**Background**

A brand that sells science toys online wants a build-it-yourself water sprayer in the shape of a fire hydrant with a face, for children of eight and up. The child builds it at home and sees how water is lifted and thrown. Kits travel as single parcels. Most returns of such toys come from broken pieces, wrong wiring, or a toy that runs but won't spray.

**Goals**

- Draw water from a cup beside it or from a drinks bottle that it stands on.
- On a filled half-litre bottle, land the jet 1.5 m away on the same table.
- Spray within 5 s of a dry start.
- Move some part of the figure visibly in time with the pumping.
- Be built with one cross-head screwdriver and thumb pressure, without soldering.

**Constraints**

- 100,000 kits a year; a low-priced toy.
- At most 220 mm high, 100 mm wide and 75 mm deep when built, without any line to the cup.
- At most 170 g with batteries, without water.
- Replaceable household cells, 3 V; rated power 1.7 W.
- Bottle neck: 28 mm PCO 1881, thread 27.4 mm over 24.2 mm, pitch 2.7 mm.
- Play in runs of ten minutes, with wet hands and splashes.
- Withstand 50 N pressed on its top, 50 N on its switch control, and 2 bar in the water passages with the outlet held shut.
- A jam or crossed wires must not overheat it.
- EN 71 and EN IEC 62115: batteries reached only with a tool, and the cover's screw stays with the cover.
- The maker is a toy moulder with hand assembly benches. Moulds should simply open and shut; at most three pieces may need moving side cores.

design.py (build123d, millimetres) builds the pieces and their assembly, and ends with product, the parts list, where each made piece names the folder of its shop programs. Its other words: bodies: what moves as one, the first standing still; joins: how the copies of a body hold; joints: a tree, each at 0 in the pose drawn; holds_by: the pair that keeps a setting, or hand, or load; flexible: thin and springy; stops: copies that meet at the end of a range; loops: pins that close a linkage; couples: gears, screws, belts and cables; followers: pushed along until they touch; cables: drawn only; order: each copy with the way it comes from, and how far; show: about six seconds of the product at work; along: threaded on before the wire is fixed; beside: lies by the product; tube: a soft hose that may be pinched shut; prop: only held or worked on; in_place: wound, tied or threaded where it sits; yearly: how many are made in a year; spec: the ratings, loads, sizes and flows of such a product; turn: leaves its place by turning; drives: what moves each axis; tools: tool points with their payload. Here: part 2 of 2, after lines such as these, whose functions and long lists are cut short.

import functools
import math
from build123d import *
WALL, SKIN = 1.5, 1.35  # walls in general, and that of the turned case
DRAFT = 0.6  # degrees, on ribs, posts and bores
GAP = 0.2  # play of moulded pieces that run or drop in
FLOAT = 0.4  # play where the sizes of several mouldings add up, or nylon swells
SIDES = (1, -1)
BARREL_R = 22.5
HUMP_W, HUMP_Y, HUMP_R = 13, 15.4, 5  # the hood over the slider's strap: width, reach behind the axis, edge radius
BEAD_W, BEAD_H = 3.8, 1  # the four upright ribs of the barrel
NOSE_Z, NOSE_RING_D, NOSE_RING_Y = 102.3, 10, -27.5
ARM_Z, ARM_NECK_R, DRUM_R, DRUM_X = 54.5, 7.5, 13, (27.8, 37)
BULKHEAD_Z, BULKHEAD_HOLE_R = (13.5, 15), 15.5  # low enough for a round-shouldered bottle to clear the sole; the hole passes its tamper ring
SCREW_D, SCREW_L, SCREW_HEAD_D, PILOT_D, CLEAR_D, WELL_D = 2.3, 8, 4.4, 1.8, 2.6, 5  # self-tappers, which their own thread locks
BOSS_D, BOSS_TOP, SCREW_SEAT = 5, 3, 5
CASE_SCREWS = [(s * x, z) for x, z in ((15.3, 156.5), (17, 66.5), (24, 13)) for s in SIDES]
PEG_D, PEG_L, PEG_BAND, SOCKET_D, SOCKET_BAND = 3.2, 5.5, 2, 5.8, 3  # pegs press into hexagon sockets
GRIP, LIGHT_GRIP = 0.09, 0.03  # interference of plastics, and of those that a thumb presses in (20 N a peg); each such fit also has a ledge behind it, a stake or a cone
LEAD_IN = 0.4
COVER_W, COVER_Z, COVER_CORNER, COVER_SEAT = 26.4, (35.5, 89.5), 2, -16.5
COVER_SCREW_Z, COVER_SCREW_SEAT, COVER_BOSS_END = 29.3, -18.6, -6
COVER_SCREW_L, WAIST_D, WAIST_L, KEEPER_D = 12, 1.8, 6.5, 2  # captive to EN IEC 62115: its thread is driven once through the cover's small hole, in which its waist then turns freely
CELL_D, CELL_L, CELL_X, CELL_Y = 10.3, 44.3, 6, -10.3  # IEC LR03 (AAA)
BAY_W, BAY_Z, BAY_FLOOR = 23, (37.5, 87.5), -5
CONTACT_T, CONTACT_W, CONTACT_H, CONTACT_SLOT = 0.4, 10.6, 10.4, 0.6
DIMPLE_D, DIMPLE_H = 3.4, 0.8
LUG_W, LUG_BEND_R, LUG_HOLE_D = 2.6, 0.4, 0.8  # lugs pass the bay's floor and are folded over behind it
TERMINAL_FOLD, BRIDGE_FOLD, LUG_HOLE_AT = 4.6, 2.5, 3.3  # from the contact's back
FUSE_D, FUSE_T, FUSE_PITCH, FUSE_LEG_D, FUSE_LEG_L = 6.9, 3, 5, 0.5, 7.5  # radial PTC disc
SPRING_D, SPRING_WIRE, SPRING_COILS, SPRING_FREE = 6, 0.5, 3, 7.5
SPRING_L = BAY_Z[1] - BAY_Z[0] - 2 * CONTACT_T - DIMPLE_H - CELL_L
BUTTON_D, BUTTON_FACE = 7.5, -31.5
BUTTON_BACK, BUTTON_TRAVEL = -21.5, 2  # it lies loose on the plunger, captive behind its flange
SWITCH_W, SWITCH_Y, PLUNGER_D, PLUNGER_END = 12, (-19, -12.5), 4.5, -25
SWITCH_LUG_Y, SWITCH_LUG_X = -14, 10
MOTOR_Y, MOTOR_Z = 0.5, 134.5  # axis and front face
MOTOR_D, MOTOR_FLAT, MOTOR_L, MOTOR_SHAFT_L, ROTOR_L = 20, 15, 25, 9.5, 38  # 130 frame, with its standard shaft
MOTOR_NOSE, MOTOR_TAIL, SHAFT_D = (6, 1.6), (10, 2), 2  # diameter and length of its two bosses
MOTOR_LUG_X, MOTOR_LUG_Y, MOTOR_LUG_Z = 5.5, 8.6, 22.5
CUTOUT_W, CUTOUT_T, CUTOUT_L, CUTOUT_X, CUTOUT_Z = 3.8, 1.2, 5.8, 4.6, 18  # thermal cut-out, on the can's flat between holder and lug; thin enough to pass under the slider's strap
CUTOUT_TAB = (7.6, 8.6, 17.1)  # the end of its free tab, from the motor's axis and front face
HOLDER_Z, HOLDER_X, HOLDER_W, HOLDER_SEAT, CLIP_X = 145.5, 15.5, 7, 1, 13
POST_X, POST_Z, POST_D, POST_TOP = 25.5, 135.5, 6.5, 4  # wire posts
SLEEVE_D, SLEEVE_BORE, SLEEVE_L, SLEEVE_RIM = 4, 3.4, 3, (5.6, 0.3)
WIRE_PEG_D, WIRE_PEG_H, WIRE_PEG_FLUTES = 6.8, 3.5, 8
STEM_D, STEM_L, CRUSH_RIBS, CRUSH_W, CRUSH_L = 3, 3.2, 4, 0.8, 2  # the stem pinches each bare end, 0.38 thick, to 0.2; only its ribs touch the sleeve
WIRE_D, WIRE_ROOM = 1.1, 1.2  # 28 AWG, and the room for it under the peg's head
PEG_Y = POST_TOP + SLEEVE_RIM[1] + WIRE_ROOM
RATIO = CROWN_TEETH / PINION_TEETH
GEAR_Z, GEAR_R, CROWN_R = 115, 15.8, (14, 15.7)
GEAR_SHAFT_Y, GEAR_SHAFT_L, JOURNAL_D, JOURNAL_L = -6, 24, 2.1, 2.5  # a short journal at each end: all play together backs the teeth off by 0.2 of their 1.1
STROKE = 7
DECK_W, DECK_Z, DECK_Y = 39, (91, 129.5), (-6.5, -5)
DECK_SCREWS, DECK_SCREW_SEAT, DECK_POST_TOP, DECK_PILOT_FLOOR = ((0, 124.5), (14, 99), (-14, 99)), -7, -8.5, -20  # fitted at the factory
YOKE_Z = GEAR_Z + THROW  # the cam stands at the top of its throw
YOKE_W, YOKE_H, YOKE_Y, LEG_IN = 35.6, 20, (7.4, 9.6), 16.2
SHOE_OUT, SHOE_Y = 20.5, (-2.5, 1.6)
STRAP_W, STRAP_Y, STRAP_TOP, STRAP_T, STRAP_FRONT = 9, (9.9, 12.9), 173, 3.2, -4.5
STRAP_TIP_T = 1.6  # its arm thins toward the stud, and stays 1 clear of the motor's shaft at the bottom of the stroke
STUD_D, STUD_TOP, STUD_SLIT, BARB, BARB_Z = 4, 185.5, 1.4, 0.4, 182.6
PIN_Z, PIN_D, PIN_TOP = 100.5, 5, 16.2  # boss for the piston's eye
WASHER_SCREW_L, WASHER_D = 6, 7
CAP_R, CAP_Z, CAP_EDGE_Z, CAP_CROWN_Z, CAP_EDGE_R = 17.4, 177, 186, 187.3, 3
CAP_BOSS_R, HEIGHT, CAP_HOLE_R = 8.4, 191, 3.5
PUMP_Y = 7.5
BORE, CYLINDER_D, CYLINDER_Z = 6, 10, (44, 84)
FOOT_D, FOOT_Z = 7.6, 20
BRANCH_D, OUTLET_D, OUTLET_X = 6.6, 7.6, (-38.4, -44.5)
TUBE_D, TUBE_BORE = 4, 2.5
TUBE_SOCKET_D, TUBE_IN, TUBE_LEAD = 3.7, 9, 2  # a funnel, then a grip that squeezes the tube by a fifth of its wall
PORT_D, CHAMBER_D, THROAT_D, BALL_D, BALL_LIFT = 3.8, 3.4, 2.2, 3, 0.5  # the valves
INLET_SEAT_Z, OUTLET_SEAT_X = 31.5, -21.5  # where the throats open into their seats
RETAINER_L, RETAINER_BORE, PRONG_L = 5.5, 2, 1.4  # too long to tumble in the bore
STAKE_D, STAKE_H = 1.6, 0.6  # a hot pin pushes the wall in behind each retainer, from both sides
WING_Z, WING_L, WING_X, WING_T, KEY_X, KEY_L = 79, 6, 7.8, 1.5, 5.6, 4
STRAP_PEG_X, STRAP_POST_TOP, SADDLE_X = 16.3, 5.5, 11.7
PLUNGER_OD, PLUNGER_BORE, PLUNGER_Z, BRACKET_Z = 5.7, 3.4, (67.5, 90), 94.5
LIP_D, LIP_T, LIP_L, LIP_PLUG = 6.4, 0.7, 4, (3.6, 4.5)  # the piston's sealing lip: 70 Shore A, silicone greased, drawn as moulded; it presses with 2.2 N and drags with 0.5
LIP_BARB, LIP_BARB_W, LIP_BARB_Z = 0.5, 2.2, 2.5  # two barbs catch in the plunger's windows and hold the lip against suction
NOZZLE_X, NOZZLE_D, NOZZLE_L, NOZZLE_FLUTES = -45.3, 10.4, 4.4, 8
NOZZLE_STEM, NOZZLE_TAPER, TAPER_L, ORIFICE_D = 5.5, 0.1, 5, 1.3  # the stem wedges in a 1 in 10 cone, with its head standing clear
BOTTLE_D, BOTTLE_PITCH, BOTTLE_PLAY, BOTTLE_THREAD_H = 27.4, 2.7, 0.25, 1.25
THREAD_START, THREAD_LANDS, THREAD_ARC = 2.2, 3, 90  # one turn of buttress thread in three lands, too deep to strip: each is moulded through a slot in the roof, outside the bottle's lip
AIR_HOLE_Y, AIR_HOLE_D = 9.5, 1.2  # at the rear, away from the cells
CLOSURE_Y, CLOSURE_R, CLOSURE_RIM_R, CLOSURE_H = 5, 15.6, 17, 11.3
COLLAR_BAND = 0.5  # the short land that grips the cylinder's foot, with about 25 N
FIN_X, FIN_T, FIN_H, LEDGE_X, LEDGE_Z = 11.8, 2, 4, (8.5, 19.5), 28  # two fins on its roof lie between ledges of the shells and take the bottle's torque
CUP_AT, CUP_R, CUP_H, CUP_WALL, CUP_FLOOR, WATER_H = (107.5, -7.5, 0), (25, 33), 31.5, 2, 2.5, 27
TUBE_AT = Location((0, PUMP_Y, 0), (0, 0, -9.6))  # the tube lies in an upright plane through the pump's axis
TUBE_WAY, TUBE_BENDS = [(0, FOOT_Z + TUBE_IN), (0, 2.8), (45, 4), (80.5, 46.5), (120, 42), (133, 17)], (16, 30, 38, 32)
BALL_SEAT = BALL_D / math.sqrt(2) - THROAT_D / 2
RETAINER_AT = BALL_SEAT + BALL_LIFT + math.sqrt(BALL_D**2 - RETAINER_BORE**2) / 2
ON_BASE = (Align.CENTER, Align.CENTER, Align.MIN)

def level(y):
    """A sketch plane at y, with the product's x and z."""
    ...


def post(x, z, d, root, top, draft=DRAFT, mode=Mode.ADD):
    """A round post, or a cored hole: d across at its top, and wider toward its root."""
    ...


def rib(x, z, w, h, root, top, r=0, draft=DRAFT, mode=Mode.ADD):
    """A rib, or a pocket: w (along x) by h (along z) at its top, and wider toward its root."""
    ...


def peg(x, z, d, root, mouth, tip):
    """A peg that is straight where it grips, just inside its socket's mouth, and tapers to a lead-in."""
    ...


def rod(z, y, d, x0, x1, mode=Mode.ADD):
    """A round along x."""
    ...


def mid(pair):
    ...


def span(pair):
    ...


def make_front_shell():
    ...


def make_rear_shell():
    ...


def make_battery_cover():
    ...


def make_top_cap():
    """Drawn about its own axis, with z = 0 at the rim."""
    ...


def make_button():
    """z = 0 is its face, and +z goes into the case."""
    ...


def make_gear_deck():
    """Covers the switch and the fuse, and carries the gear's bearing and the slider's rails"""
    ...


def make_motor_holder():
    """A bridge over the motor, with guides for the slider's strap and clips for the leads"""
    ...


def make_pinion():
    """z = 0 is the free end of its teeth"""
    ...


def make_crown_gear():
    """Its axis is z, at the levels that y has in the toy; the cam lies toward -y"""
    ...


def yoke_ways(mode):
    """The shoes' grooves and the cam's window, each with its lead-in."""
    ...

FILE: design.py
@functools.cache
def make_slider():
    """The yoke with its shoes, strap and split stud; z = 0 is the middle of the window"""
    top, pin, barb, tip = (z - YOKE_Z for z in (STRAP_TOP, PIN_Z, BARB_Z, STUD_TOP))
    with BuildPart() as strap:
        with BuildSketch(Plane.YZ) as side:
            foot = YOKE_H / 2
            Polygon((YOKE_Y[0], foot - 1.8), (STRAP_Y[1], foot - 1.7), (STRAP_Y[1], top - 0.2), (0, top), (STRAP_FRONT, top - 0.06), (STRAP_FRONT, top - STRAP_TIP_T + 0.1), (STUD_D / 2, top - STRAP_TIP_T),
                    (STRAP_Y[0], top - STRAP_T), (STRAP_Y[0], foot + 2.5), (YOKE_Y[0], foot), align=None)
            for corner, r in (((STRAP_Y[1], top), 4), ((STRAP_Y[0], top - STRAP_T), 2.2), ((STRAP_Y[1], foot - 1.7), 1.8)):
                fillet(side.vertices().sort_by_distance(corner)[0], r)
        extrude(amount=STRAP_W, both=True)
        rib(0, 30, STRAP_W, 80, STRAP_FRONT - 1, STRAP_Y[1] + 1, mode=Mode.INTERSECT)
        Cylinder(HUMP_Y - WALL - 0.5, 2 * top + 2, mode=Mode.INTERSECT)  # its rear edges clear the hood
    with BuildPart() as stud:
        with BuildSketch(Plane.XZ):
            Polygon((0, top - 1), (STUD_D / 2, top - 1), (STUD_D / 2, barb), (STUD_D / 2 + 0.1 + BARB, barb), (STUD_D / 2 + 0.1 + BARB, barb + 0.6), (STUD_D / 2 - 0.3, tip), (0, tip), align=None)
        revolve(axis=Axis.Z)
        with Locations((0, 0, top)):
            Box(10, STUD_D - 1, 30, mode=Mode.INTERSECT)
        with Locations((0, 0, top + 3.5)):
            Box(STUD_SLIT, 10, 20, align=ON_BASE, mode=Mode.SUBTRACT)
    with BuildPart() as slider:
        with BuildSketch(level(YOKE_Y[0])) as plate:
            Rectangle(YOKE_W - 0.6, YOKE_H)
            Polygon((-7, -YOKE_H / 2), (-4, pin), (4, pin), (7, -YOKE_H / 2), align=None)
            with Locations((0, pin)):
                Circle(4)
        extrude(amount=-span(YOKE_Y))
        for s in SIDES:
            rib(s * (LEG_IN + YOKE_W / 2) / 2, 0, YOKE_W / 2 - LEG_IN - 0.1, YOKE_H, SHOE_Y[0], YOKE_Y[1])
            rib(s * (LEG_IN + SHOE_OUT + 0.2) / 2, 0, SHOE_OUT - LEG_IN - 0.2, YOKE_H + 0.1, *SHOE_Y)
        rib(0, 0, 2 * LEG_IN, YOKE_H + 2, SHOE_Y[0] - 1, YOKE_Y[0], mode=Mode.SUBTRACT)
        yoke_ways(Mode.SUBTRACT)
        add(strap.part)
        add(stud.part)
        post(0, pin, PIN_D - 0.15, YOKE_Y[1], PIN_TOP)
        chamfer(slider.faces().sort_by(Axis.Y)[-1].edges(), LEAD_IN)
        post(0, pin, PILOT_D - 0.15, PIN_TOP + 1, YOKE_Y[0] + 1.2, draft=0.5, mode=Mode.SUBTRACT)
    return slider.part


# ================================================================ pump
@functools.cache
def plunger_hollow():
    """The plunger's core: straight where it grips the lip's plug; z = 0 is the piston's eye."""
    end, back = (z - PIN_Z for z in PLUNGER_Z)
    r = PLUNGER_BORE / 2
    with BuildPart() as hollow:
        with BuildSketch(Plane.XZ.offset(-PUMP_Y)):
            Polygon((0, end), (r + 0.3, end), (r, end + 0.3), (r, end + LIP_PLUG[1] + 0.5), (r - 0.2, back - 1.6), (0, back - 1.6), align=None)
        revolve(axis=Axis((0, PUMP_Y, 0), (0, 0, 1)))
    return hollow.part


@functools.cache
def make_piston():
    """A hollow plunger with a neck and an eye; z = 0 is the eye"""
    end, back, bracket = (z - PIN_Z for z in (*PLUNGER_Z, BRACKET_Z))
    with BuildPart() as piston:
        with BuildSketch(Plane.XZ.offset(-PUMP_Y)):
            r = PLUNGER_OD / 2
            Polygon((0, bracket), (0, end), (r, end), (r, back - 0.4), (r - 0.4, back), (1.9, back), (1.9, bracket), align=None)
        revolve(axis=Axis((0, PUMP_Y, 0), (0, 0, 1)))
        add(plunger_hollow(), mode=Mode.SUBTRACT)
        window = (LIP_BARB_Z, LIP_PLUG[1] + GAP)
        for s in SIDES:
            rib(0, end + mid(window), LIP_BARB_W + GAP, span(window), PUMP_Y + s * BORE, PUMP_Y + s * 0.5, mode=Mode.SUBTRACT)
        with BuildSketch(Plane.XY.offset(bracket)):
            with Locations((0, PUMP_Y)):
                Circle(2.3)
            Polygon((-2, PUMP_Y - 1.1), (2, PUMP_Y - 1.1), (3.6, YOKE_Y[1]), (3.6, YOKE_Y[1] + WALL), (-3.6, YOKE_Y[1] + WALL), (-3.6, YOKE_Y[1]), align=None)
        extrude(amount=1.6)
        with BuildSketch(level(YOKE_Y[1])):
            Circle(4.5)
            Rectangle(7.2, -bracket, align=(Align.CENTER, Align.MAX))
        extrude(amount=-WALL)
        post(0, 0, PIN_D + 2.6, YOKE_Y[1], PIN_TOP + 0.1)
        post(0, 0, PIN_D, YOKE_Y[1] - 1, PIN_TOP + 1, mode=Mode.SUBTRACT)
    return piston.part


@functools.cache
def make_piston_lip():
    """A soft cup that seals in the bore and plugs the hollow plunger; z = 0 is the plunger's end"""
    r, plug = LIP_D / 2, LIP_PLUG[0] / 2
    with BuildPart() as lip:
        with BuildSketch(Plane.XZ):
            Polygon((0, LIP_PLUG[1]), (plug - 0.4, LIP_PLUG[1]), (plug, LIP_PLUG[1] - 0.6), (plug, 0), (PLUNGER_OD / 2 - 0.1, 0), (r, 0.9 - LIP_L), (r, 0.4 - LIP_L), (r - 0.3, -LIP_L), (r - LIP_T, -LIP_L),
                    (r - LIP_T, 0.9 - LIP_L), (PLUNGER_OD / 2 - LIP_T, -1), (0, -1), align=None)
        revolve(axis=Axis.Z)
        with BuildSketch(Plane.YZ):
            out = PLUNGER_BORE / 2 + LIP_BARB
            half = [(out, LIP_BARB_Z), (out, LIP_BARB_Z + 0.5), (plug - 0.9, LIP_PLUG[1] - 0.1)]
            Polygon(*half, *[(-y, z) for y, z in half[::-1]], align=None)
        extrude(amount=LIP_BARB_W / 2, both=True)
    return lip.part


def valve_way(mouth, seat, end):
    """Half section (r, place) of a passage: the throat, a 45 degree seat, the ball's chamber, the retainer's step, and the port that runs to end."""
    way = math.copysign(1, end - seat)
    step = seat + way * (RETAINER_AT + PRONG_L)
    return [(0, mouth), (THROAT_D / 2 - abs(seat - mouth) * math.tan(math.radians(0.5)), mouth), (THROAT_D / 2, seat), (CHAMBER_D / 2, seat + way * (CHAMBER_D - THROAT_D) / 2),
            (CHAMBER_D / 2, step), (PORT_D / 2, step), (PORT_D / 2, end)]


@functools.cache
def inlet_way():
    """The socket for the tube, under the inlet valve."""
    with BuildPart() as way:
        with BuildSketch(Plane.XZ):
            Polygon((0, FOOT_Z), (TUBE_SOCKET_D / 2 + 0.5, FOOT_Z), (TUBE_SOCKET_D / 2, FOOT_Z + TUBE_LEAD), (TUBE_SOCKET_D / 2, FOOT_Z + TUBE_IN), (THROAT_D / 2 + 0.1, FOOT_Z + TUBE_IN),
                    (THROAT_D / 2, INLET_SEAT_Z - 2), (0, INLET_SEAT_Z - 2), align=None)
        revolve(axis=Axis.Z)
    return way.part


@functools.cache
def bore_way():
    """The inlet valve's seat and chamber, and the bore: straight where the piston seals, opening above."""
    floor, sealed = CYLINDER_Z[0] + WALL, PLUNGER_Z[0]
    with BuildPart() as way:
        with BuildSketch(Plane.XZ):
            Polygon(*valve_way(INLET_SEAT_Z - 2, INLET_SEAT_Z, floor - 0.4), (PORT_D / 2 + 0.4, floor), (BORE / 2 - 0.15, floor), (BORE / 2, sealed - LIP_L - STROKE - 0.5), (BORE / 2, sealed),
                    (BORE / 2 + 0.16, CYLINDER_Z[1] - 0.6), (BORE / 2 + 0.5, CYLINDER_Z[1]), (0, CYLINDER_Z[1]), align=None)
        revolve(axis=Axis.Z)
    return way.part


@functools.cache
def outlet_way():
    """The branch's passage, the outlet valve's seat and chamber, and the socket for the nozzle."""
    with BuildPart() as way:
        with BuildSketch(Plane.XY.offset(ARM_Z)):
            half = [*valve_way(0, OUTLET_SEAT_X, OUTLET_X[1] + TAPER_L), ((PORT_D + TAPER_L * NOZZLE_TAPER) / 2, OUTLET_X[1]), (0, OUTLET_X[1])]
            Polygon(*[(x, r) for r, x in half], align=None)
        revolve(axis=Axis((0, 0, ARM_Z), (1, 0, 0)))
    return way.part


@functools.cache
def cylinder_as_moulded():
    """The T-shaped pump body, about its own bore."""
    with BuildPart() as body:
        with BuildSketch(Plane.XZ):
            Polygon((0, FOOT_Z), (FOOT_D / 2 - 0.4, FOOT_Z), (FOOT_D / 2, FOOT_Z + 0.6), (FOOT_D / 2, CYLINDER_Z[0]), (CYLINDER_D / 2, CYLINDER_Z[0]), (CYLINDER_D / 2, CYLINDER_Z[1]), (0, CYLINDER_Z[1]), align=None)
        revolve(axis=Axis.Z)
        rod(ARM_Z, 0, BRANCH_D, 0, OUTLET_X[0])
        rod(ARM_Z, 0, OUTLET_D, *OUTLET_X)
        with Locations((0, 0, WING_Z)):
            Box(2 * WING_X, WING_T, WING_L)
        with Locations((0, 0, CYLINDER_Z[0] - KEY_L / 2)):
            Box(2 * KEY_X, WING_T, KEY_L)
        for way in (inlet_way(), bore_way(), outlet_way()):
            add(way, mode=Mode.SUBTRACT)
    return body.part


@functools.cache
def make_cylinder():
    """The pump body with both valves staked in."""
    behind = RETAINER_AT + PRONG_L + RETAINER_L + STAKE_D / 2
    with BuildPart() as body:
        add(cylinder_as_moulded())
        for x, z, d in ((0, INLET_SEAT_Z + behind, FOOT_D), (OUTLET_SEAT_X - behind, ARM_Z, BRANCH_D)):
            for s in SIDES:
                post(x, z, STAKE_D, s * (PORT_D / 2 + 0.2), s * (PORT_D / 2 - STAKE_H), draft=0)
                post(x, z, STAKE_D, s * d, s * (d / 2 - STAKE_H), draft=0, mode=Mode.SUBTRACT)
    return body.part


@functools.cache
def make_valve_retainer():
    """A sleeve that seats on its shoulder, with two prongs that stop the ball and leave the water its way; z = 0 is their tips"""
    r, prong, top = (PORT_D + LIGHT_GRIP) / 2, CHAMBER_D / 2 - 0.03, PRONG_L + RETAINER_L
    with BuildPart() as retainer:
        with BuildSketch(Plane.XZ):
            Polygon((RETAINER_BORE / 2, 0), (prong - 0.05, 0), (prong, PRONG_L), (r - 0.06, PRONG_L), (r, top - PEG_BAND), (r, top), (RETAINER_BORE / 2, top), align=None)
        revolve(axis=Axis.Z)
        with Locations([(0, s * 2.6, 0) for s in SIDES]):
            Box(6, 4, PRONG_L, align=ON_BASE, mode=Mode.SUBTRACT)
    return retainer.part


@functools.cache
def make_cylinder_holder():
    """An arched strap that holds the cylinder's wings down"""
    under = PUMP_Y + WING_T / 2
    with BuildPart() as holder:
        with BuildSketch() as section:
            with Locations((0, PUMP_Y)):
                Circle(CYLINDER_D / 2 + WALL)
            with Locations((0, under + WALL / 2)):
                Rectangle(2 * STRAP_PEG_X + 4, WALL)
            with Locations((0, under)):
                Rectangle(50, 20, align=(Align.CENTER, Align.MIN), mode=Mode.INTERSECT)
            with Locations((0, PUMP_Y)):
                Circle(CYLINDER_D / 2, mode=Mode.SUBTRACT)
            fillet(section.vertices().filter_by(lambda v: abs(v.Y - under - WALL) < 0.01 and abs(v.X) < CYLINDER_D), 2)
        extrude(amount=WING_L, both=True)
        rib(0, 0, 2 * STRAP_PEG_X + 3.7, WING_L - 0.5, under - 1, PUMP_Y + 7, r=1.2, mode=Mode.INTERSECT)
        for s in SIDES:
            peg(s * STRAP_PEG_X, 0, PEG_D, under, STRAP_POST_TOP, STRAP_POST_TOP - PEG_L)
    return holder.part


def along_thread(section, beyond, mode):
    """Sweeps a section, given about the middle of the thread's root, along each land and on past its ends by beyond degrees."""
    r, rise = BOTTLE_D / 2 + BOTTLE_PLAY, BOTTLE_PITCH / 360
    with BuildPart(mode=Mode.PRIVATE) as land:
        with BuildLine() as lead:
            Helix(BOTTLE_PITCH, rise * (THREAD_ARC + 2 * beyond), r)
        with BuildSketch(Plane.XZ):
            with Locations((r, 0)):
                Polygon(*section, align=None)
        sweep(path=lead.line, is_frenet=True)
    starts = [360 * k / THREAD_LANDS - beyond for k in range(THREAD_LANDS)]
    with Locations([Location((0, 0, THREAD_START + rise * angle), (0, 0, angle + 45)) for angle in starts]):
        add(land.part, mode=mode)


def thread_slots(mode):
    """The slots over the thread's lands; their floors are its loaded flank."""
    along_thread([(-BOTTLE_THREAD_H - 0.1, 0.3), (0.2, 0.65), (0.32, CLOSURE_H), (-BOTTLE_THREAD_H - 0.22, CLOSURE_H)], 1, mode)


@functools.cache
def make_bottle_cap():
    """Screws onto a drinks bottle; it is shut in between the bulkhead and the cylinder, whose foot presses into its keyed collar and shuts it; z = 0 is its rim"""
    r, collar_y, collar_top = BOTTLE_D / 2 + BOTTLE_PLAY, PUMP_Y - CLOSURE_Y, CYLINDER_Z[0] - BULKHEAD_Z[1]
    with BuildPart() as cap:
        with BuildSketch(Plane.XZ) as section:
            Polygon((r + 0.4, 0), (CLOSURE_RIM_R, 0), (CLOSURE_RIM_R - 0.05, WALL), (CLOSURE_R + 0.05, WALL), (CLOSURE_R - 0.12, CLOSURE_H), (0, CLOSURE_H),
                    (0, CLOSURE_H - WALL), (r - 0.07, CLOSURE_H - WALL), (r + 0.1, 0.6), align=None)
            fillet(section.vertices().sort_by_distance((CLOSURE_R, CLOSURE_H))[0], 0.8)
        revolve(axis=Axis.Z)
        with BuildSketch(Plane.XY.offset(CLOSURE_H)):
            with Locations((0, collar_y)):
                Rectangle(2 * FIN_X, FIN_T)
        extrude(amount=FIN_H, taper=DRAFT)
        along_thread([(0.4, -1.1), (0.4, 1), (-BOTTLE_THREAD_H, 0.6), (-BOTTLE_THREAD_H, -0.3)], 0, Mode.ADD)
        thread_slots(Mode.SUBTRACT)
        with Locations((0, collar_y, CLOSURE_H)):
            Cone(FOOT_D / 2 + 1.6, FOOT_D / 2 + 1.4, collar_top - CLOSURE_H, align=ON_BASE)
        with BuildSketch(Plane.XY.offset(CLOSURE_H)):
            with Locations((0, collar_y)):
                RectangleRounded(2 * KEY_X + 3, WING_T + 3, 1.2)
        extrude(amount=collar_top - CLOSURE_H, taper=DRAFT)
        with BuildSketch(Plane.XY.offset(collar_top)):
            with Locations((0, collar_y)):
                Rectangle(2 * KEY_X + 0.5, WING_T + FLOAT)
        extrude(amount=-2 * KEY_L, taper=DRAFT, mode=Mode.SUBTRACT)
        with BuildSketch(Plane.XZ.offset(-collar_y)):
            tight, free, roof = (FOOT_D - GRIP) / 2, (FOOT_D + GAP) / 2, CLOSURE_H - WALL
            Polygon((0, roof), (tight, roof), (tight, roof + COLLAR_BAND), (free, CLOSURE_H), (free + 0.15, collar_top), (0, collar_top), align=None)
        revolve(axis=Axis((0, collar_y, 0), (0, 0, 1)), mode=Mode.SUBTRACT)
        with Locations((0, AIR_HOLE_Y, CLOSURE_H)):  # lets air into the bottle
            Cylinder(AIR_HOLE_D / 2, 6, mode=Mode.SUBTRACT)
    return cap.part


@functools.cache
def make_nozzle():
    """z = 0 is the shoulder; the jet leaves toward +z."""
    r = (PORT_D + GRIP + (TAPER_L + OUTLET_X[1] - NOZZLE_X) * NOZZLE_TAPER) / 2
    tip = r - NOZZLE_STEM * NOZZLE_TAPER / 2
    with BuildPart() as nozzle:
        with BuildSketch(Plane.XZ) as section:
            Polygon((1.1, -NOZZLE_STEM), (tip, -NOZZLE_STEM), (r, 0), (NOZZLE_D / 2, 0),
                    (NOZZLE_D / 2 - 0.08, NOZZLE_L), (ORIFICE_D / 2, NOZZLE_L), (ORIFICE_D / 2, NOZZLE_L - 1), (1, NOZZLE_L - 2.5), align=None)
            fillet(section.vertices().sort_by_distance((NOZZLE_D / 2, NOZZLE_L))[0], 0.7)
        revolve(axis=Axis.Z)
        with PolarLocations(NOZZLE_D / 2 + 0.55, NOZZLE_FLUTES, start_angle=180 / NOZZLE_FLUTES):
            Cone(1, 1.08, NOZZLE_L, align=ON_BASE, mode=Mode.SUBTRACT)
    return nozzle.part


# ================================================================ electrics
@functools.cache
def make_wire_peg():
    """Pinches two bare wire ends against a post's sleeve, between crush ribs whose feet stop on the sleeve's rim; z = 0 is under its head"""
    crest, tip = SLEEVE_BORE + 2 * LIGHT_GRIP, -WIRE_ROOM - STEM_L
    with BuildPart() as plug:
        Cone(WIRE_PEG_D / 2, WIRE_PEG_D / 2 - 0.05, WIRE_PEG_H, align=ON_BASE)
        fillet(plug.edges().sort_by(Axis.Z)[-1], 0.5)
        with PolarLocations(WIRE_PEG_D / 2 + 0.9, WIRE_PEG_FLUTES, start_angle=180 / WIRE_PEG_FLUTES):
            Cone(1.2, 1.25, WIRE_PEG_H, align=ON_BASE, mode=Mode.SUBTRACT)
        with BuildSketch(Plane.XZ):
            Polygon((0, 0), (STEM_D / 2, 0), (STEM_D / 2, tip + 1), (STEM_D / 2 - LEAD_IN, tip), (0, tip), align=None)
        revolve(axis=Axis.Z)
        with BuildPart():
            with BuildSketch(Plane.XY.offset(tip)):
                for k in range(CRUSH_RIBS // 2):
                    SlotOverall(crest, CRUSH_W, rotation=360 * (k + 0.5) / CRUSH_RIBS)
            extrude(amount=-tip)
            with BuildSketch(Plane.XZ):
                Polygon((0, 0), (crest, 0), (crest, -WIRE_ROOM), (crest / 2 + 0.05, -WIRE_ROOM - CRUSH_L), (STEM_D / 2 - LEAD_IN - 0.1, tip), (0, tip), align=None)
            revolve(axis=Axis.Z, mode=Mode.INTERSECT)
        with BuildSketch():
            for k in range(CRUSH_RIBS // 2):
                SlotOverall(SLEEVE_RIM[0], CRUSH_W + 0.2, rotation=360 * (k + 0.5) / CRUSH_RIBS)
        extrude(amount=-WIRE_ROOM)
    return plug.part


FLOOR_BACK = BAY_FLOOR + WALL - CELL_Y  # from the cells' axes


def lug_flat(at):
    """Where a place on the folded lug, at from the contact's back, lies in the flat blank."""
    return FLOOR_BACK - LUG_BEND_R + math.pi / 2 * (LUG_BEND_R + CONTACT_T / 2) + at - LUG_BEND_R


def contact_outline(xs, lug_end):
    """A contact's blank as (x, y, corner radius), about the axes of the cells at xs, with a lug behind each."""
    low, high, y = xs[0] - CONTACT_W / 2, xs[-1] + CONTACT_W / 2, BAY_FLOOR - CELL_Y
    lugs = [corner for x in xs[::-1] for corner in ((x + LUG_W / 2, y, 0.2), (x + LUG_W / 2, lug_end, 0.6), (x - LUG_W / 2, lug_end, 0.6), (x - LUG_W / 2, y, 0.2))]
    return [(low, y - CONTACT_H, 1), (high, y - CONTACT_H, 1), (high, y, 0.6), *lugs, (low, y, 0.6)]


def contact(xs, fold, folded=True):
    """A contact with a dimple at each cell, which meets a plus pole or centres a spring; a terminal's lug has a solder hole"""
    outline, bend = contact_outline(xs, lug_flat(fold)), FLOOR_BACK - LUG_BEND_R
    with BuildPart() as plate:
        with BuildSketch() as blank:
            Polygon(*[p[:2] for p in outline], align=None)
            for x, y, r in outline:
                fillet(blank.vertices().sort_by_distance((x, y))[0], r)
            if len(xs) == 1:
                with Locations((0, lug_flat(LUG_HOLE_AT))):
                    Circle(LUG_HOLE_D / 2, mode=Mode.SUBTRACT)
        extrude(amount=CONTACT_T)
        if folded:
            split(bisect_by=level(bend), keep=Keep.TOP)
            for root in plate.faces().filter_by(Axis.Y).group_by(Axis.Y)[-1]:
                revolve(root, axis=Axis((0, bend, -LUG_BEND_R), (-1, 0, 0)), revolution_arc=90)
            with BuildSketch(level(FLOOR_BACK + CONTACT_T)) as ends:
                with Locations([(x, -LUG_BEND_R) for x in xs]):
                    Rectangle(LUG_W, fold - LUG_BEND_R, align=(Align.CENTER, Align.MAX))
                fillet(ends.vertices().group_by(Axis.Y)[0], 0.6)
                if len(xs) == 1:
                    with Locations((0, -LUG_HOLE_AT)):
                        Circle(LUG_HOLE_D / 2, mode=Mode.SUBTRACT)
            extrude(amount=CONTACT_T)
        for z, mode in ((CONTACT_T, Mode.ADD), (0, Mode.SUBTRACT)):
            with Locations([(x, 0, z) for x in xs]):
                Cone(DIMPLE_D / 2 + DIMPLE_H, DIMPLE_D / 2, DIMPLE_H, align=ON_BASE, mode=mode)
    return plate.part


@functools.cache
def make_terminal():
    return contact((0,), TERMINAL_FOLD)


@functools.cache
def make_bridge_contact():
    return contact((-CELL_X, CELL_X), BRIDGE_FOLD)


@functools.cache
def make_contact_spring():
    with BuildPart() as spring:
        Cylinder(SPRING_D / 2, SPRING_L, align=ON_BASE)
        Cylinder(SPRING_D / 2 - SPRING_WIRE, SPRING_L, align=ON_BASE, mode=Mode.SUBTRACT)
    return spring.part


# ================================================================ bought parts
@functools.cache
def make_motor_can():
    """z = 0 is the front face; the shaft leaves toward -z."""
    with BuildPart() as can:
        with BuildSketch():
            Circle(MOTOR_D / 2)
            Rectangle(MOTOR_D, MOTOR_FLAT, mode=Mode.INTERSECT)
        extrude(amount=MOTOR_L)
        with Locations((0, 0, -MOTOR_NOSE[1])):
            Cylinder(MOTOR_NOSE[0] / 2, MOTOR_NOSE[1], align=ON_BASE)
        with Locations((0, 0, MOTOR_L)):
            Cylinder(MOTOR_TAIL[0] / 2, MOTOR_TAIL[1], align=ON_BASE)
        with Locations((0, MOTOR_FLAT / 2 + 0.6, MOTOR_LUG_Z)):
            Box(5, 1.2, 3.5)
        with Locations([(s * MOTOR_LUG_X, MOTOR_FLAT / 2 + 0.8, MOTOR_LUG_Z) for s in SIDES]):
            Box(0.4, 1.6, 2)
        with Locations((0, 0, -MOTOR_NOSE[1])):
            Cylinder(SHAFT_D / 2 + 0.03, MOTOR_NOSE[1] + MOTOR_L + MOTOR_TAIL[1], align=ON_BASE, mode=Mode.SUBTRACT)
        with Locations((0, 0, 3)):
            Cylinder(6.6, 15, align=ON_BASE, mode=Mode.SUBTRACT)
    return can.part


@functools.cache
def make_thermal_cutout():
    """Drawn on the motor's own axes: it lies on the can's flat, with one tab against a motor lug and one for the lead"""
    x, y, z = CUTOUT_TAB
    with BuildPart() as cutout:
        with Locations((CUTOUT_X, MOTOR_FLAT / 2 + CUTOUT_T / 2, CUTOUT_Z)):
            Box(CUTOUT_W, CUTOUT_T, CUTOUT_L)
        with Locations((MOTOR_LUG_X - 0.3, MOTOR_FLAT / 2 + 0.8, MOTOR_LUG_Z - 0.75)):
            Box(0.2, 1.6, 3.5)
        with Locations((x - 1, y, z)):
            Box(2, 0.2, 2)
    return cutout.part

@functools.cache
def make_motor_rotor():
    with BuildPart() as rotor:
        with Locations((0, 0, -MOTOR_SHAFT_L)):
            Cylinder(SHAFT_D / 2, ROTOR_L, align=ON_BASE)
        chamfer(rotor.edges().sort_by(Axis.Z)[0], 0.2)
        with Locations((0, 0, 3.1)):
            Cylinder(6.3, 14.8, align=ON_BASE)
    return rotor.part


@functools.cache
def make_switch_body():
    """z = 0 is the face that the plunger leaves toward -z."""
    with BuildPart() as body:
        Box(SWITCH_W, SWITCH_W, span(SWITCH_Y), align=ON_BASE)
        with Locations((0, 0, SWITCH_LUG_Y - SWITCH_Y[0])):
            Box(2 * SWITCH_LUG_X, 2.5, 0.4)
        Cylinder(PLUNGER_D / 2 + 0.05, 2 + BUTTON_TRAVEL, align=ON_BASE, mode=Mode.SUBTRACT)
    return body.part


@functools.cache
def make_switch_plunger():
    with BuildPart() as plunger:
        with Locations((0, 0, PLUNGER_END - SWITCH_Y[0])):
            Cylinder(PLUNGER_D / 2, SWITCH_Y[0] - PLUNGER_END + 2, align=ON_BASE)
    return plunger.part


@functools.cache
def make_fuse():
    """A flat disc about z, with its legs toward +x."""
    with BuildPart() as fuse:
        Cylinder(FUSE_D / 2, FUSE_T)
        fillet(fuse.edges().filter_by(GeomType.CIRCLE), 1)
        for s in SIDES:
            rod(0, s * FUSE_PITCH / 2, FUSE_LEG_D, 0, FUSE_LEG_L)
    return fuse.part


@functools.cache
def make_sleeve():
    with BuildPart() as sleeve:
        Cylinder(SLEEVE_RIM[0] / 2, SLEEVE_RIM[1], align=ON_BASE)
        with Locations((0, 0, -SLEEVE_L)):
            Cylinder(SLEEVE_D / 2, SLEEVE_L, align=ON_BASE)
        Cylinder(SLEEVE_BORE / 2, 20, mode=Mode.SUBTRACT)
        fillet(sleeve.faces().sort_by(Axis.Z)[-1].inner_wires()[0].edges(), 0.4)  # its rolled mouth spares the strands
    return sleeve.part


def tapping_screw(length, washer=0, waist=0):
    with BuildPart() as screw:
        with BuildSketch(Plane.XZ):
            under = [(washer / 2, 0), (washer / 2, 0.5), (SCREW_HEAD_D / 2, 0.5)] if washer else [(SCREW_HEAD_D / 2, 0)]
            if waist:
                shank = [(PILOT_D / 2 - 0.1, -length), (SCREW_D / 2, 0.6 - length), (SCREW_D / 2, -waist), (WAIST_D / 2, -waist), (WAIST_D / 2, 0)]
            else:
                shank = [(0.25, -length), (SCREW_D / 2, 0.8 * SCREW_D - length), (SCREW_D / 2, 0)]
            Polygon((0, -length), *shank, *under, (SCREW_HEAD_D / 2, 1.1), (1.45, 1.9), (0, 1.9), align=None)
        revolve(axis=Axis.Z)
        with Locations((0, 0, 1.9)):
            for angle in (0, 90):
                Box(2.4, 0.5, 2, rotation=(0, 0, angle), mode=Mode.SUBTRACT)
    return screw.part


@functools.cache
def make_screw():
    return tapping_screw(SCREW_L)


@functools.cache
def make_cover_screw():
    return tapping_screw(COVER_SCREW_L, waist=WAIST_L)


@functools.cache
def make_washer_screw():
    return tapping_screw(WASHER_SCREW_L, WASHER_D)


@functools.cache
def make_gear_shaft():
    with BuildPart() as shaft:
        Cylinder(SHAFT_D / 2, GEAR_SHAFT_L, align=ON_BASE)
        chamfer(shaft.edges().filter_by(GeomType.CIRCLE), 0.2)
    return shaft.part


@functools.cache
def make_valve_ball():
    with BuildPart() as ball:
        Sphere(BALL_D / 2)
    return ball.part


@functools.cache
def make_cell():
    with BuildPart() as cell:
        Cylinder(CELL_D / 2, CELL_L - 1.2, align=ON_BASE)
        chamfer(cell.edges().filter_by(GeomType.CIRCLE), 0.4)
        Cylinder(1.85, CELL_L, align=ON_BASE)
    return cell.part


def along_tube(d, beyond=0):
    """A round swept along the tube's way, and on past its free end by beyond."""
    end = Vector(TUBE_WAY[-1]) + (Vector(TUBE_WAY[-1]) - Vector(TUBE_WAY[-2])).normalized() * beyond
    with BuildPart(mode=Mode.PRIVATE) as swept:
        with BuildLine(Plane.XZ) as way:
            FilletPolyline(*TUBE_WAY[:-1], (end.X, end.Y), radius=TUBE_BENDS)
        with BuildSketch(Plane.XY.offset(TUBE_WAY[0][1])):
            Circle(d / 2)
        sweep(path=way.wire())
    return swept.part


@functools.cache
def make_long_tube():
    with BuildPart() as tube:
        add(along_tube(TUBE_D))
        add(along_tube(TUBE_BORE, beyond=1), mode=Mode.SUBTRACT)
    return tube.part


def cup_r(z):
    return CUP_R[0] + span(CUP_R) * z / CUP_H


@functools.cache
def make_cup():
    with BuildPart() as cup:
        with BuildSketch(Plane.XZ) as section:
            Polygon((0, 0), (CUP_R[0], 0), (CUP_R[1], CUP_H), (CUP_R[1] - CUP_WALL, CUP_H), (cup_r(CUP_FLOOR) - CUP_WALL, CUP_FLOOR), (0, CUP_FLOOR), align=None)
            fillet(section.vertices().filter_by(lambda v: v.X > CUP_R[0] - 0.1), 0.8)
        revolve(axis=Axis.Z)
    return cup.part


@functools.cache
def make_water():
    with BuildPart() as water:
        with Locations((*CUP_AT[:2], CUP_FLOOR)):
            Cone(cup_r(CUP_FLOOR) - CUP_WALL, cup_r(WATER_H) - CUP_WALL, WATER_H - CUP_FLOOR, align=ON_BASE)
        with Locations(TUBE_AT):
            add(along_tube(TUBE_D + 0.4, beyond=2), mode=Mode.SUBTRACT)
    return water.part


TO_REAR, TO_FRONT, TO_LEFT, DOWN = (-90, 0, 0), (90, 0, 0), (0, -90, 0), (0, 180, 0)  # turns that point a piece's +z that way
FUSE_Y, FUSE_Z = BAY_FLOOR + WALL - (FUSE_LEG_D + FUSE_PITCH) / 2, BAY_Z[1] + LUG_HOLE_AT  # one leg lies across the plus terminal's lug
CELL_Z = (BAY_Z[0] + CONTACT_T + SPRING_L, BAY_Z[1] - CONTACT_T - SPRING_L)  # their minus ends

if __name__ == "__main__":
    assembly = Compound(children=[
        Location() * make_front_shell(),  # Front shell-1
        Location() * make_rear_shell(),  # Rear shell-1
        *[Location((x, SCREW_SEAT, z), TO_REAR) * make_screw() for x, z in CASE_SCREWS],  # Screw
        Location() * make_battery_cover(),  # Battery cover-1
        Location((0, COVER_SCREW_SEAT, COVER_SCREW_Z), TO_FRONT) * make_cover_screw(),  # Cover screw-1
        Location((0, CELL_Y, BAY_Z[0])) * make_bridge_contact(),  # Bridge contact-1
        *[Location((s * CELL_X, CELL_Y, BAY_Z[1]), DOWN) * make_terminal() for s in SIDES],  # Terminal
        Location((CELL_X, CELL_Y, BAY_Z[0] + CONTACT_T)) * make_contact_spring(),  # Contact spring-1
        Location((-CELL_X, CELL_Y, CELL_Z[1])) * make_contact_spring(),  # Contact spring-2
        Location((0, FUSE_Y, FUSE_Z)) * make_fuse(),  # Fuse-1
        Location((CELL_X, CELL_Y, CELL_Z[0])) * make_cell(),  # Cell-1
        Location((-CELL_X, CELL_Y, CELL_Z[1]), DOWN) * make_cell(),  # Cell-2
        Location((0, BUTTON_FACE, NOSE_Z), TO_REAR) * make_button(),  # Button-1
        Location((0, SWITCH_Y[0], NOSE_Z), TO_REAR) * make_switch_body(),  # Switch body-1
        Location((0, SWITCH_Y[0], NOSE_Z), TO_REAR) * make_switch_plunger(),  # Switch plunger-1
        Location() * make_gear_deck(),  # Gear deck-1
        *[Location((x, DECK_SCREW_SEAT, z), TO_REAR) * make_screw() for x, z in DECK_SCREWS],  # Deck screw
        *[Location((s * POST_X, POST_TOP, POST_Z), TO_REAR) * make_sleeve() for s in SIDES],  # Terminal sleeve
        *[Location((s * POST_X, PEG_Y, POST_Z), TO_REAR) * make_wire_peg() for s in SIDES],  # Wire peg
        Location((0, MOTOR_Y, MOTOR_Z)) * make_motor_can(),  # Motor can-1
        Location((0, MOTOR_Y, MOTOR_Z)) * make_motor_rotor(),  # Motor rotor-1
        Location((0, MOTOR_Y, MOTOR_Z)) * make_thermal_cutout(),  # Thermal cutout-1
        Location((0, MOTOR_Y, MOTOR_Z - MOTOR_SHAFT_L)) * make_pinion(),  # Pinion-1
        Location((0, 0, HOLDER_Z)) * make_motor_holder(),  # Motor holder-1
        Location((0, 0, GEAR_Z), TO_REAR) * make_crown_gear(),  # Crown gear-1
        Location((0, GEAR_SHAFT_Y, GEAR_Z), TO_REAR) * make_gear_shaft(),  # Gear shaft-1
        Location((0, 0, YOKE_Z)) * make_slider(),  # Slider-1
        Location((0, 0, PIN_Z)) * make_piston(),  # Piston-1
        Location((0, PUMP_Y, PLUNGER_Z[0])) * make_piston_lip(),  # Piston lip-1
        Location((0, PIN_TOP + 0.1, PIN_Z), TO_REAR) * make_washer_screw(),  # Washer screw-1
        Location((0, 0, CAP_Z)) * make_top_cap(),  # Top cap-1
        Location((0, PUMP_Y, 0)) * make_cylinder(),  # Cylinder-1
        Location((0, PUMP_Y, INLET_SEAT_Z + BALL_SEAT)) * make_valve_ball(),  # Valve ball-1
        Location((OUTLET_SEAT_X - BALL_SEAT, PUMP_Y, ARM_Z)) * make_valve_ball(),  # Valve ball-2
        Location((0, PUMP_Y, INLET_SEAT_Z + RETAINER_AT)) * make_valve_retainer(),  # Valve retainer-1
        Location((OUTLET_SEAT_X - RETAINER_AT, PUMP_Y, ARM_Z), TO_LEFT) * make_valve_retainer(),  # Valve retainer-2
        Location((0, 0, WING_Z)) * make_cylinder_holder(),  # Cylinder holder-1
        Location((0, CLOSURE_Y, BULKHEAD_Z[1])) * make_bottle_cap(),  # Bottle cap-1
        Location((NOZZLE_X, PUMP_Y, ARM_Z), TO_LEFT) * make_nozzle(),  # Nozzle-1
        TUBE_AT * make_long_tube(),  # Long tube-1
        Location(CUP_AT) * make_cup(),  # Cup-1
        Location() * make_water(),  # Water-1
    ])

RED, WHITE, GREY = "#d3202a plastic", "white plastic", "grey plastic"
MOTOR = "brushed DC motor, size 130, 3 V 1.7 W, knurled shaft"
SWITCH = "latching push switch 12 x 12, 30 V 1.5 A"
FROM_REAR, FROM_FRONT = [0, 1, 0], [0, -1, 0]


def made(name, material, finish, **words):
    return {name: {"folder": name.lower().replace(" ", "_"), "material": material, "finish": finish, **words}}


def lead(colour, *points):
    return {"d": WIRE_D, "finish": f"{colour} plastic", "through": [["case", list(at), list(way)] for at, way in points]}


def to_post(s):
    """A supply lead's way from under the deck to its post."""
    return [((s * 14, -8.5, DECK_Z[1] - 1), (s * 0.3, 0.1, 1)), ((s * 17, -3, POST_Z - 1.5), (s * 0.25, 1, 0.1)),
            ((s * (POST_X - SLEEVE_RIM[0] / 2), PEG_Y - WIRE_ROOM / 2, POST_Z - 0.6), (s, 0.1, 0))]


def from_motor(s):
    """A motor lead's way through its clip to the post."""
    return [((s * (MOTOR_LUG_X + 0.2), MOTOR_Y + MOTOR_LUG_Y, MOTOR_Z + MOTOR_LUG_Z), (s, 0.1, -0.4)), ((s * 10.8, 10, 152.7), (s * 0.7, 0.1, -1)), ((s * CLIP_X, 10.4, HOLDER_Z + 2), (0, 0, -1)),
            ((s * CLIP_X, 10.4, HOLDER_Z - 2), (0, 0, -1)), ((s * 17, 7, POST_Z + 2.5), (s, -0.7, -0.6)), ((s * (POST_X - SLEEVE_RIM[0] / 2), PEG_Y - WIRE_ROOM / 2, POST_Z + 0.6), (s, 0, 0))]


def pumping(turns, seconds):
    return [step for k in range(turns) for step in (
        {"move": {"cam": 360 * k + 180, "outlet valve": BALL_LIFT, "inlet valve": 0}, "seconds": seconds / 2, "steady": True},
        {"move": {"cam": 360 * k + 360, "outlet valve": 0, "inlet valve": BALL_LIFT}, "seconds": seconds / 2, "steady": True})]


product = {
    "name": "Fire hydrant water spray kit",
    "yearly": 100000,
    "pieces": {
        **made("Front shell", "ABS", RED),
        **made("Rear shell", "ABS", RED),
        **made("Battery cover", "ABS", RED),
        **made("Top cap", "ABS", RED),
        **made("Button", "ABS", RED),
        **made("Gear deck", "ABS", RED),
        **made("Motor holder", "ABS", RED),
        **made("Cylinder holder", "ABS", RED),
        **made("Pinion", "acetal (POM)", WHITE),
        **made("Crown gear", "PA6", WHITE),
        **made("Slider", "acetal (POM)", RED),
        **made("Piston", "HDPE", WHITE),
        **made("Piston lip", "TPE", GREY),
        **made("Cylinder", "PP", RED, set=True),
        **made("Valve retainer", "PP", WHITE),
        **made("Bottle cap", "PP", RED),
        **made("Nozzle", "PP", RED),
        **made("Wire peg", "PP", RED),
        **made("Terminal", "brass C260", "nickel", set=True),
        **made("Bridge contact", "brass C260", "nickel", set=True),
        **made("Contact spring", "spring steel", "nickel"),
        "Motor can": {"bought": MOTOR, "material": "steel", "finish": "zinc steel", "grams": 11},
        "Motor rotor": {"bought": MOTOR, "material": "steel", "finish": "steel", "grams": 5},
        "Thermal cutout": {"bought": "battery-pack thermal breaker, opens at 72 C, self-resetting, with formed nickel tabs", "material": "PA6", "finish": "black plastic", "grams": 0.1},
        "Switch body": {"bought": SWITCH, "material": "PA6", "finish": "black plastic", "grams": 0.9},
        "Switch plunger": {"bought": SWITCH, "material": "PA6", "finish": WHITE, "grams": 0.2},
        "Terminal sleeve": {"bought": "brass eyelet 4 x 0.3 x 3", "material": "brass", "finish": "brass", "grams": 0.12},
        "Fuse": {"bought": "resettable PTC fuse, radial, 16 V 0.5 A hold, 1 A trip", "material": "copper", "finish": "#d9a520 plastic", "grams": 0.3},
        "Cell": {"bought": "CELL AAA", "grams": 11.5},
        "Screw": {"bought": f"TAPPING {SCREW_D}x{SCREW_L}"},
        "Deck screw": {"bought": f"TAPPING {SCREW_D}x{SCREW_L}"},
        "Cover screw": {"bought": f"captive tapping screw {SCREW_D} x {COVER_SCREW_L} with waisted shank and blunt end, cross recess", "material": "steel", "finish": "zinc steel", "grams": 0.4,
                        "threads": [{"male": True, "d": SCREW_D, "pitch": -1, "from": [0, 0, -WAIST_L], "to": [0, 0, -COVER_SCREW_L]}]},
        "Washer screw": {"bought": f"washer-head tapping screw {SCREW_D} x {WASHER_SCREW_L}, cross recess", "material": "steel", "finish": "zinc steel", "grams": 0.4,
                         "threads": [{"male": True, "d": SCREW_D, "pitch": -1, "from": [0, 0, 0], "to": [0, 0, -WASHER_SCREW_L]}]},
        "Gear shaft": {"bought": f"hard-drawn knurled toy shaft {SHAFT_D} x {GEAR_SHAFT_L}, plain ends", "material": "stainless steel 304", "finish": "stainless steel", "grams": 0.35},
        "Valve ball": {"bought": f"ground PP valve ball {BALL_D}", "material": "PP", "finish": WHITE, "grams": 0.013},
        "Long tube": {"bought": f"soft PVC tube {TUBE_D} x {TUBE_BORE}", "material": "PVC", "finish": "#a9d8e4 plastic", "grams": 1.6, "tube": TUBE_D, "flexible": True},
        "Cup": {"bought": "clear plastic cup, 70 mL", "material": "PS", "finish": "clear", "grams": 16, "prop": True},
        "Water": {"bought": "tap water", "material": "water", "finish": "#3fa9d9 plastic", "grams": 55, "prop": True},
    },
    "bodies": {
        "case": ["Front shell-1"],
        "rotor": ["Motor rotor-1", "Pinion-1"],
        "gear": ["Crown gear-1", "Gear shaft-1"],
        "slider": ["Slider-1", "Piston-1", "Piston lip-1", "Washer screw-1", "Top cap-1"],
        "button": ["Button-1"],
        "plunger": ["Switch plunger-1"],
        "inlet ball": ["Valve ball-1"],
        "outlet ball": ["Valve ball-2"],
    },
    "joins": [
        *[[name, "Front shell-1", "press"] for name in ("Motor holder-1", "Cylinder holder-1", "Terminal sleeve-1", "Terminal sleeve-2")],
        *[[name, "Front shell-1", "stake"] for name in ("Bridge contact-1", "Terminal-1", "Terminal-2")],  # their lugs are folded over
        *[[f"Wire peg-{k}", f"Terminal sleeve-{k}", "press"] for k in (1, 2)],
        *[["Cylinder-1", f"Valve retainer-{k}", "stake"] for k in (1, 2)],
        *[[name, "Cylinder-1", "press"] for name in ("Nozzle-1", "Long tube-1", "Bottle cap-1")],
        ["Contact spring-1", "Bridge contact-1", "solder"], ["Contact spring-2", "Terminal-2", "solder"], ["Fuse-1", "Terminal-1", "solder"],
        ["Thermal cutout-1", "Motor can-1", "solder"],  # its tab, to the motor's lug
        ["Pinion-1", "Motor rotor-1", "press"], ["Gear shaft-1", "Crown gear-1", "press"],
        ["Piston lip-1", "Piston-1", "snap"], ["Top cap-1", "Slider-1", "snap"], ["Water-1", "Cup-1", "rests"],
    ],
    "joints": [
        {"name": "cam", "type": "hinge", "on": "case", "moves": "gear", "at": [0, 0, GEAR_Z], "axis": [0, 1, 0]},
        {"name": "motor", "type": "hinge", "on": "case", "moves": "rotor", "at": [0, MOTOR_Y, MOTOR_Z], "axis": [0, 0, 1]},
        {"name": "stroke", "type": "slide", "on": "case", "moves": "slider", "at": [0, PUMP_Y, YOKE_Z], "axis": [0, 0, 1], "range": [-STROKE, 0]},
        {"name": "press", "type": "slide", "on": "case", "moves": "button", "at": [0, BUTTON_FACE, NOSE_Z], "axis": [0, 1, 0], "range": [0, BUTTON_TRAVEL], "holds_by": "hand"},
        {"name": "switch", "type": "slide", "on": "case", "moves": "plunger", "at": [0, PLUNGER_END, NOSE_Z], "axis": [0, 1, 0], "range": [0, BUTTON_TRAVEL], "holds_by": ["Switch plunger-1", "Switch body-1"]},
        {"name": "inlet valve", "type": "slide", "on": "case", "moves": "inlet ball", "at": [0, PUMP_Y, INLET_SEAT_Z + BALL_SEAT], "axis": [0, 0, 1], "range": [0, BALL_LIFT], "holds_by": "load"},
        {"name": "outlet valve", "type": "slide", "on": "case", "moves": "outlet ball", "at": [OUTLET_SEAT_X - BALL_SEAT, PUMP_Y, ARM_Z], "axis": [-1, 0, 0], "range": [0, BALL_LIFT], "holds_by": "load"},
    ],
    "stops": [
        {"joint": "press", "at": 0, "between": ["Button-1", "Front shell-1"]},
        {"joint": "switch", "at": BUTTON_TRAVEL, "between": ["Switch plunger-1", "Switch body-1"]},
        *[stop for k, valve in ((1, "inlet valve"), (2, "outlet valve")) for stop in (
            {"joint": valve, "at": 0, "between": [f"Valve ball-{k}", "Cylinder-1"]}, {"joint": valve, "at": BALL_LIFT, "between": [f"Valve ball-{k}", f"Valve retainer-{k}"]})],
    ],
    "couples": [{"follows": "motor", "drive": "cam", "ratio": -RATIO, "between": ["Pinion-1", "Crown gear-1"]}],  # the pinion is the driver, and the cam the axis that is moved
    "followers": [{"joint": "switch", "between": ["Switch plunger-1", "Button-1"], "toward": -1}],  # by the switch's own spring
    "loops": [{"type": "slot", "between": ["slider", "gear"], "at": [0, mid(YOKE_Y), YOKE_Z], "axis": [0, 1, 0], "along": [1, 0, 0]}],
    # Cells, fuse and winding are 2.65 ohms, and the motor gives 2.8 mN m an ampere over 0.08 A: 1.16 mN m at the fuse's 0.5 A, and 2.9 at stall.
    # Through 6 to 1 at 85%, journals included, that is 5.9 mN m at 950 rpm, and 14.8 at stall (10.6 on part-used cells of 2.4 V).
    # Water, lip and the rubbing of cam and rails ask 4.4 mN m on average and 10.2 at the peak of 2.5 N: it runs at 1,100 rpm, and its jet of 8.4 m/s carries 1.9 m from a bottle.
    # With the grease gone (friction 0.2 for 0.1) it is 5.3 mN m, 1,000 rpm and 1.7 m. A stuck lip lets go at 1.1 N, or 5.4 mN m.
    "drives": [{"joint": "cam", "by": ["Motor can-1", "Motor rotor-1"], "rated": 0.0059, "peak": 0.0148, "speed": 5700}],
    "tools": [{"on": "Piston-1", "at": [0, PUMP_Y, PLUNGER_Z[0]], "payload_kg": 0.005}],
    # One rail: 3 V from two AAA cells in series, 0.39 A running and 1.13 A at the start or stalled. No board, sensor, brake or encoder.
    # A stall that draws less than the fuse's sure 1 A puts 1.9 W at most into the winding, and 1.3 W on part-used cells; the thermal cut-out on the can is there for that.
    # Plus terminal > fuse (holds 0.5 A; trips on a stalled motor, or on posts wired as a short) > red lead > nose switch (also the stop) > red lead > right post > red lead > thermal cut-out (opens at 72 C) > motor > black lead > left post > black lead > minus terminal.
    "cables": [
        lead("red", ((FUSE_LEG_L - 0.5, FUSE_Y - FUSE_PITCH / 2, FUSE_Z), (0.2, -0.2, 1)), ((8.4, -11.3, 96.5), (0.2, -0.6, 1)), ((SWITCH_LUG_X - 1, SWITCH_LUG_Y + 0.4, NOSE_Z - 1), (0, -0.2, 1))),
        lead("red", ((1 - SWITCH_LUG_X, SWITCH_LUG_Y + 0.4, NOSE_Z + 1), (0, 0.2, 1)), ((-4, -11, 112), (1, 0.2, 0.5)), ((7, -9.5, 116), (1, 0.1, 0.7)), *to_post(1)),
        lead("black", ((-CELL_X, BAY_FLOOR + WALL, FUSE_Z), (0, -1, 0.1)), ((-7.5, -9.5, 96.5), (-0.2, -0.2, 1)), ((-11, -9, 112), (-0.2, 0, 1)), *to_post(-1)),
        lead("red", ((CUTOUT_TAB[0], MOTOR_Y + CUTOUT_TAB[1], MOTOR_Z + CUTOUT_TAB[2]), (1, 0.25, -0.2)), *from_motor(1)[2:]),  # from the cut-out's free tab
        lead("black", *from_motor(-1)),
    ],
    "order": [
        {"put": ["Front shell-1"]},
        {"group": "bridge", "steps": [{"put": ["Bridge contact-1"]}, {"put": ["Contact spring-1"], "from": [0, 0, 1], "travel": 10}]},
        {"group": "minus terminal", "steps": [{"put": ["Terminal-2"]}, {"put": ["Contact spring-2"], "from": [0, 0, -1], "travel": 10}]},
        {"put": ["@bridge"], "from": FROM_FRONT, "travel": 40},
        {"put": ["@minus terminal"], "from": FROM_FRONT, "travel": 40},
        {"put": ["Terminal-1"], "from": FROM_FRONT, "travel": 40},
        {"put": ["Fuse-1"], "path": [[0, 0, 2], [0, 35, 0]]},
        {"put": ["Button-1"], "from": FROM_REAR, "travel": 50},
        {"put": ["Switch body-1", "Switch plunger-1"], "from": FROM_REAR, "travel": 50},
        {"put": ["Gear deck-1"], "from": FROM_REAR, "travel": 30},  # over the three supply leads, which are soldered first
        {"put": [f"Deck screw-{k + 1}" for k in range(len(DECK_SCREWS))], "from": FROM_REAR, "travel": 30},
        {"put": ["Terminal sleeve-1", "Terminal sleeve-2"], "from": FROM_REAR, "travel": 20},
        {"group": "motor", "steps": [{"put": ["Motor can-1", "Motor rotor-1"]}, {"put": ["Thermal cutout-1"], "from": FROM_REAR, "travel": 10}, {"put": ["Pinion-1"], "from": [0, 0, -1], "travel": 12}]},
        {"put": ["@motor"], "from": FROM_REAR, "travel": 30},
        {"put": ["Motor holder-1"], "from": FROM_REAR, "travel": 30},
        {"put": ["Wire peg-1", "Wire peg-2"], "from": FROM_REAR, "travel": 20},
        {"group": "gear", "steps": [{"put": ["Crown gear-1"]}, {"put": ["Gear shaft-1"], "from": FROM_REAR, "travel": 20}]},
        {"put": ["@gear"], "from": FROM_REAR, "travel": 25},
        {"put": ["Slider-1"], "from": FROM_REAR, "travel": 30},  # with the cam turned to its top; the lead-ins take up 1.4 either way
        {"group": "piston", "steps": [{"put": ["Piston-1"]}, {"put": ["Piston lip-1"], "from": [0, 0, -1], "travel": 10}]},
        {"group": "pump", "steps": [
            {"put": ["Cylinder-1"]},
            {"put": ["Valve ball-1"], "from": [0, 0, 1], "travel": 55},
            {"put": ["Valve retainer-1"], "from": [0, 0, 1], "travel": 55},
            {"put": ["Valve ball-2"], "from": [-1, 0, 0], "travel": 30},
            {"put": ["Valve retainer-2"], "from": [-1, 0, 0], "travel": 30},
            {"put": ["@piston"], "from": [0, 0, 1], "travel": 30},
            {"put": ["Bottle cap-1"], "from": [0, 0, -1], "travel": 30}]},
        {"put": ["@pump"], "from": FROM_REAR, "travel": 40},
        {"put": ["Washer screw-1"], "from": FROM_REAR, "travel": 15},
        {"put": ["Cylinder holder-1"], "from": FROM_REAR, "travel": 30},
        {"put": ["Rear shell-1"], "from": FROM_REAR, "travel": 40},
        {"put": [f"Screw-{k + 1}" for k in range(len(CASE_SCREWS))], "from": FROM_REAR, "travel": 40},
        {"put": ["Top cap-1"], "from": [0, 0, 1], "travel": 20},
        {"put": ["Cell-1", "Cell-2"], "from": FROM_FRONT, "travel": 35},
        {"put": ["Battery cover-1"], "turn": {"at": [0, -BARREL_R - BEAD_H, COVER_Z[1]], "axis": [1, 0, 0], "angle": -15}, "path": [[0, -0.8, -3], [0, -30, 0]]},
        {"put": ["Cover screw-1"], "from": FROM_FRONT, "travel": 25},
        {"put": ["Nozzle-1"], "from": [-1, 0, 0], "travel": 15},
        {"put": ["Cup-1"], "from": [0, 0, 1], "travel": 50},
        {"put": ["Water-1"], "from": [0, 0, 1], "travel": 50},  # poured
        {"put": ["Long tube-1"], "in_place": "threaded"},  # pushed straight into its socket through the open base, then bent out through an arch
    ],
    "show": [
        {"move": {"press": BUTTON_TRAVEL}, "seconds": 0.3},
        {"move": {"press": BUTTON_TRAVEL / 2}, "seconds": 0.2},
        *pumping(3, 0.9),
        {"move": {"cam": 360 * 9, "inlet valve": 0}, "seconds": 2.5, "steady": True},
        {"move": {"press": BUTTON_TRAVEL}, "seconds": 0.2},
        {"move": {"press": 0}, "seconds": 0.3},
    ],
    "beside": ["Cup-1", "Water-1"],
    "spec": {
        "grams": 152,
        "size": [None, None, HEIGHT],
        "volts": 3,
        "watts": 1.7,
        "work": [{"drive": "cam", "by": "motor", "out": "stroke", "travel": STROKE, "newtons": 1.4, "rated": 5.9},  # the stroke's mean force, against the rated torque
                 {"drive": "cam", "by": "motor", "out": "stroke", "travel": STROKE, "newtons": 3, "rated": 14.8}],  # the most that it meets, against the peak torque: it asks 12.5 greased, 14.6 dry
        # a hand on the cap, a finger hard on the button, and the outlet held shut
        "loads": [{"on": "Top cap-1", "newtons": 50, "way": [0, 0, -1], "at": [0, 0, HEIGHT]}, {"on": "Button-1", "newtons": 50, "way": [0, 1, 0], "at": [0, BUTTON_FACE, NOSE_Z]},
                  {"in": "Cylinder-1", "bar": 2}],
        "flows": [{"of": "water", "bar": 0.5, "in": [0, PUMP_Y, FOOT_Z + 2], "out": [NOZZLE_X - NOZZLE_L + 0.5, PUMP_Y, ARM_Z],
                   "open": {"inlet valve": BALL_LIFT, "outlet valve": BALL_LIFT}, "shut": {"inlet valve": 0, "outlet valve": 0}, "bore": 1.2}],
    },
}
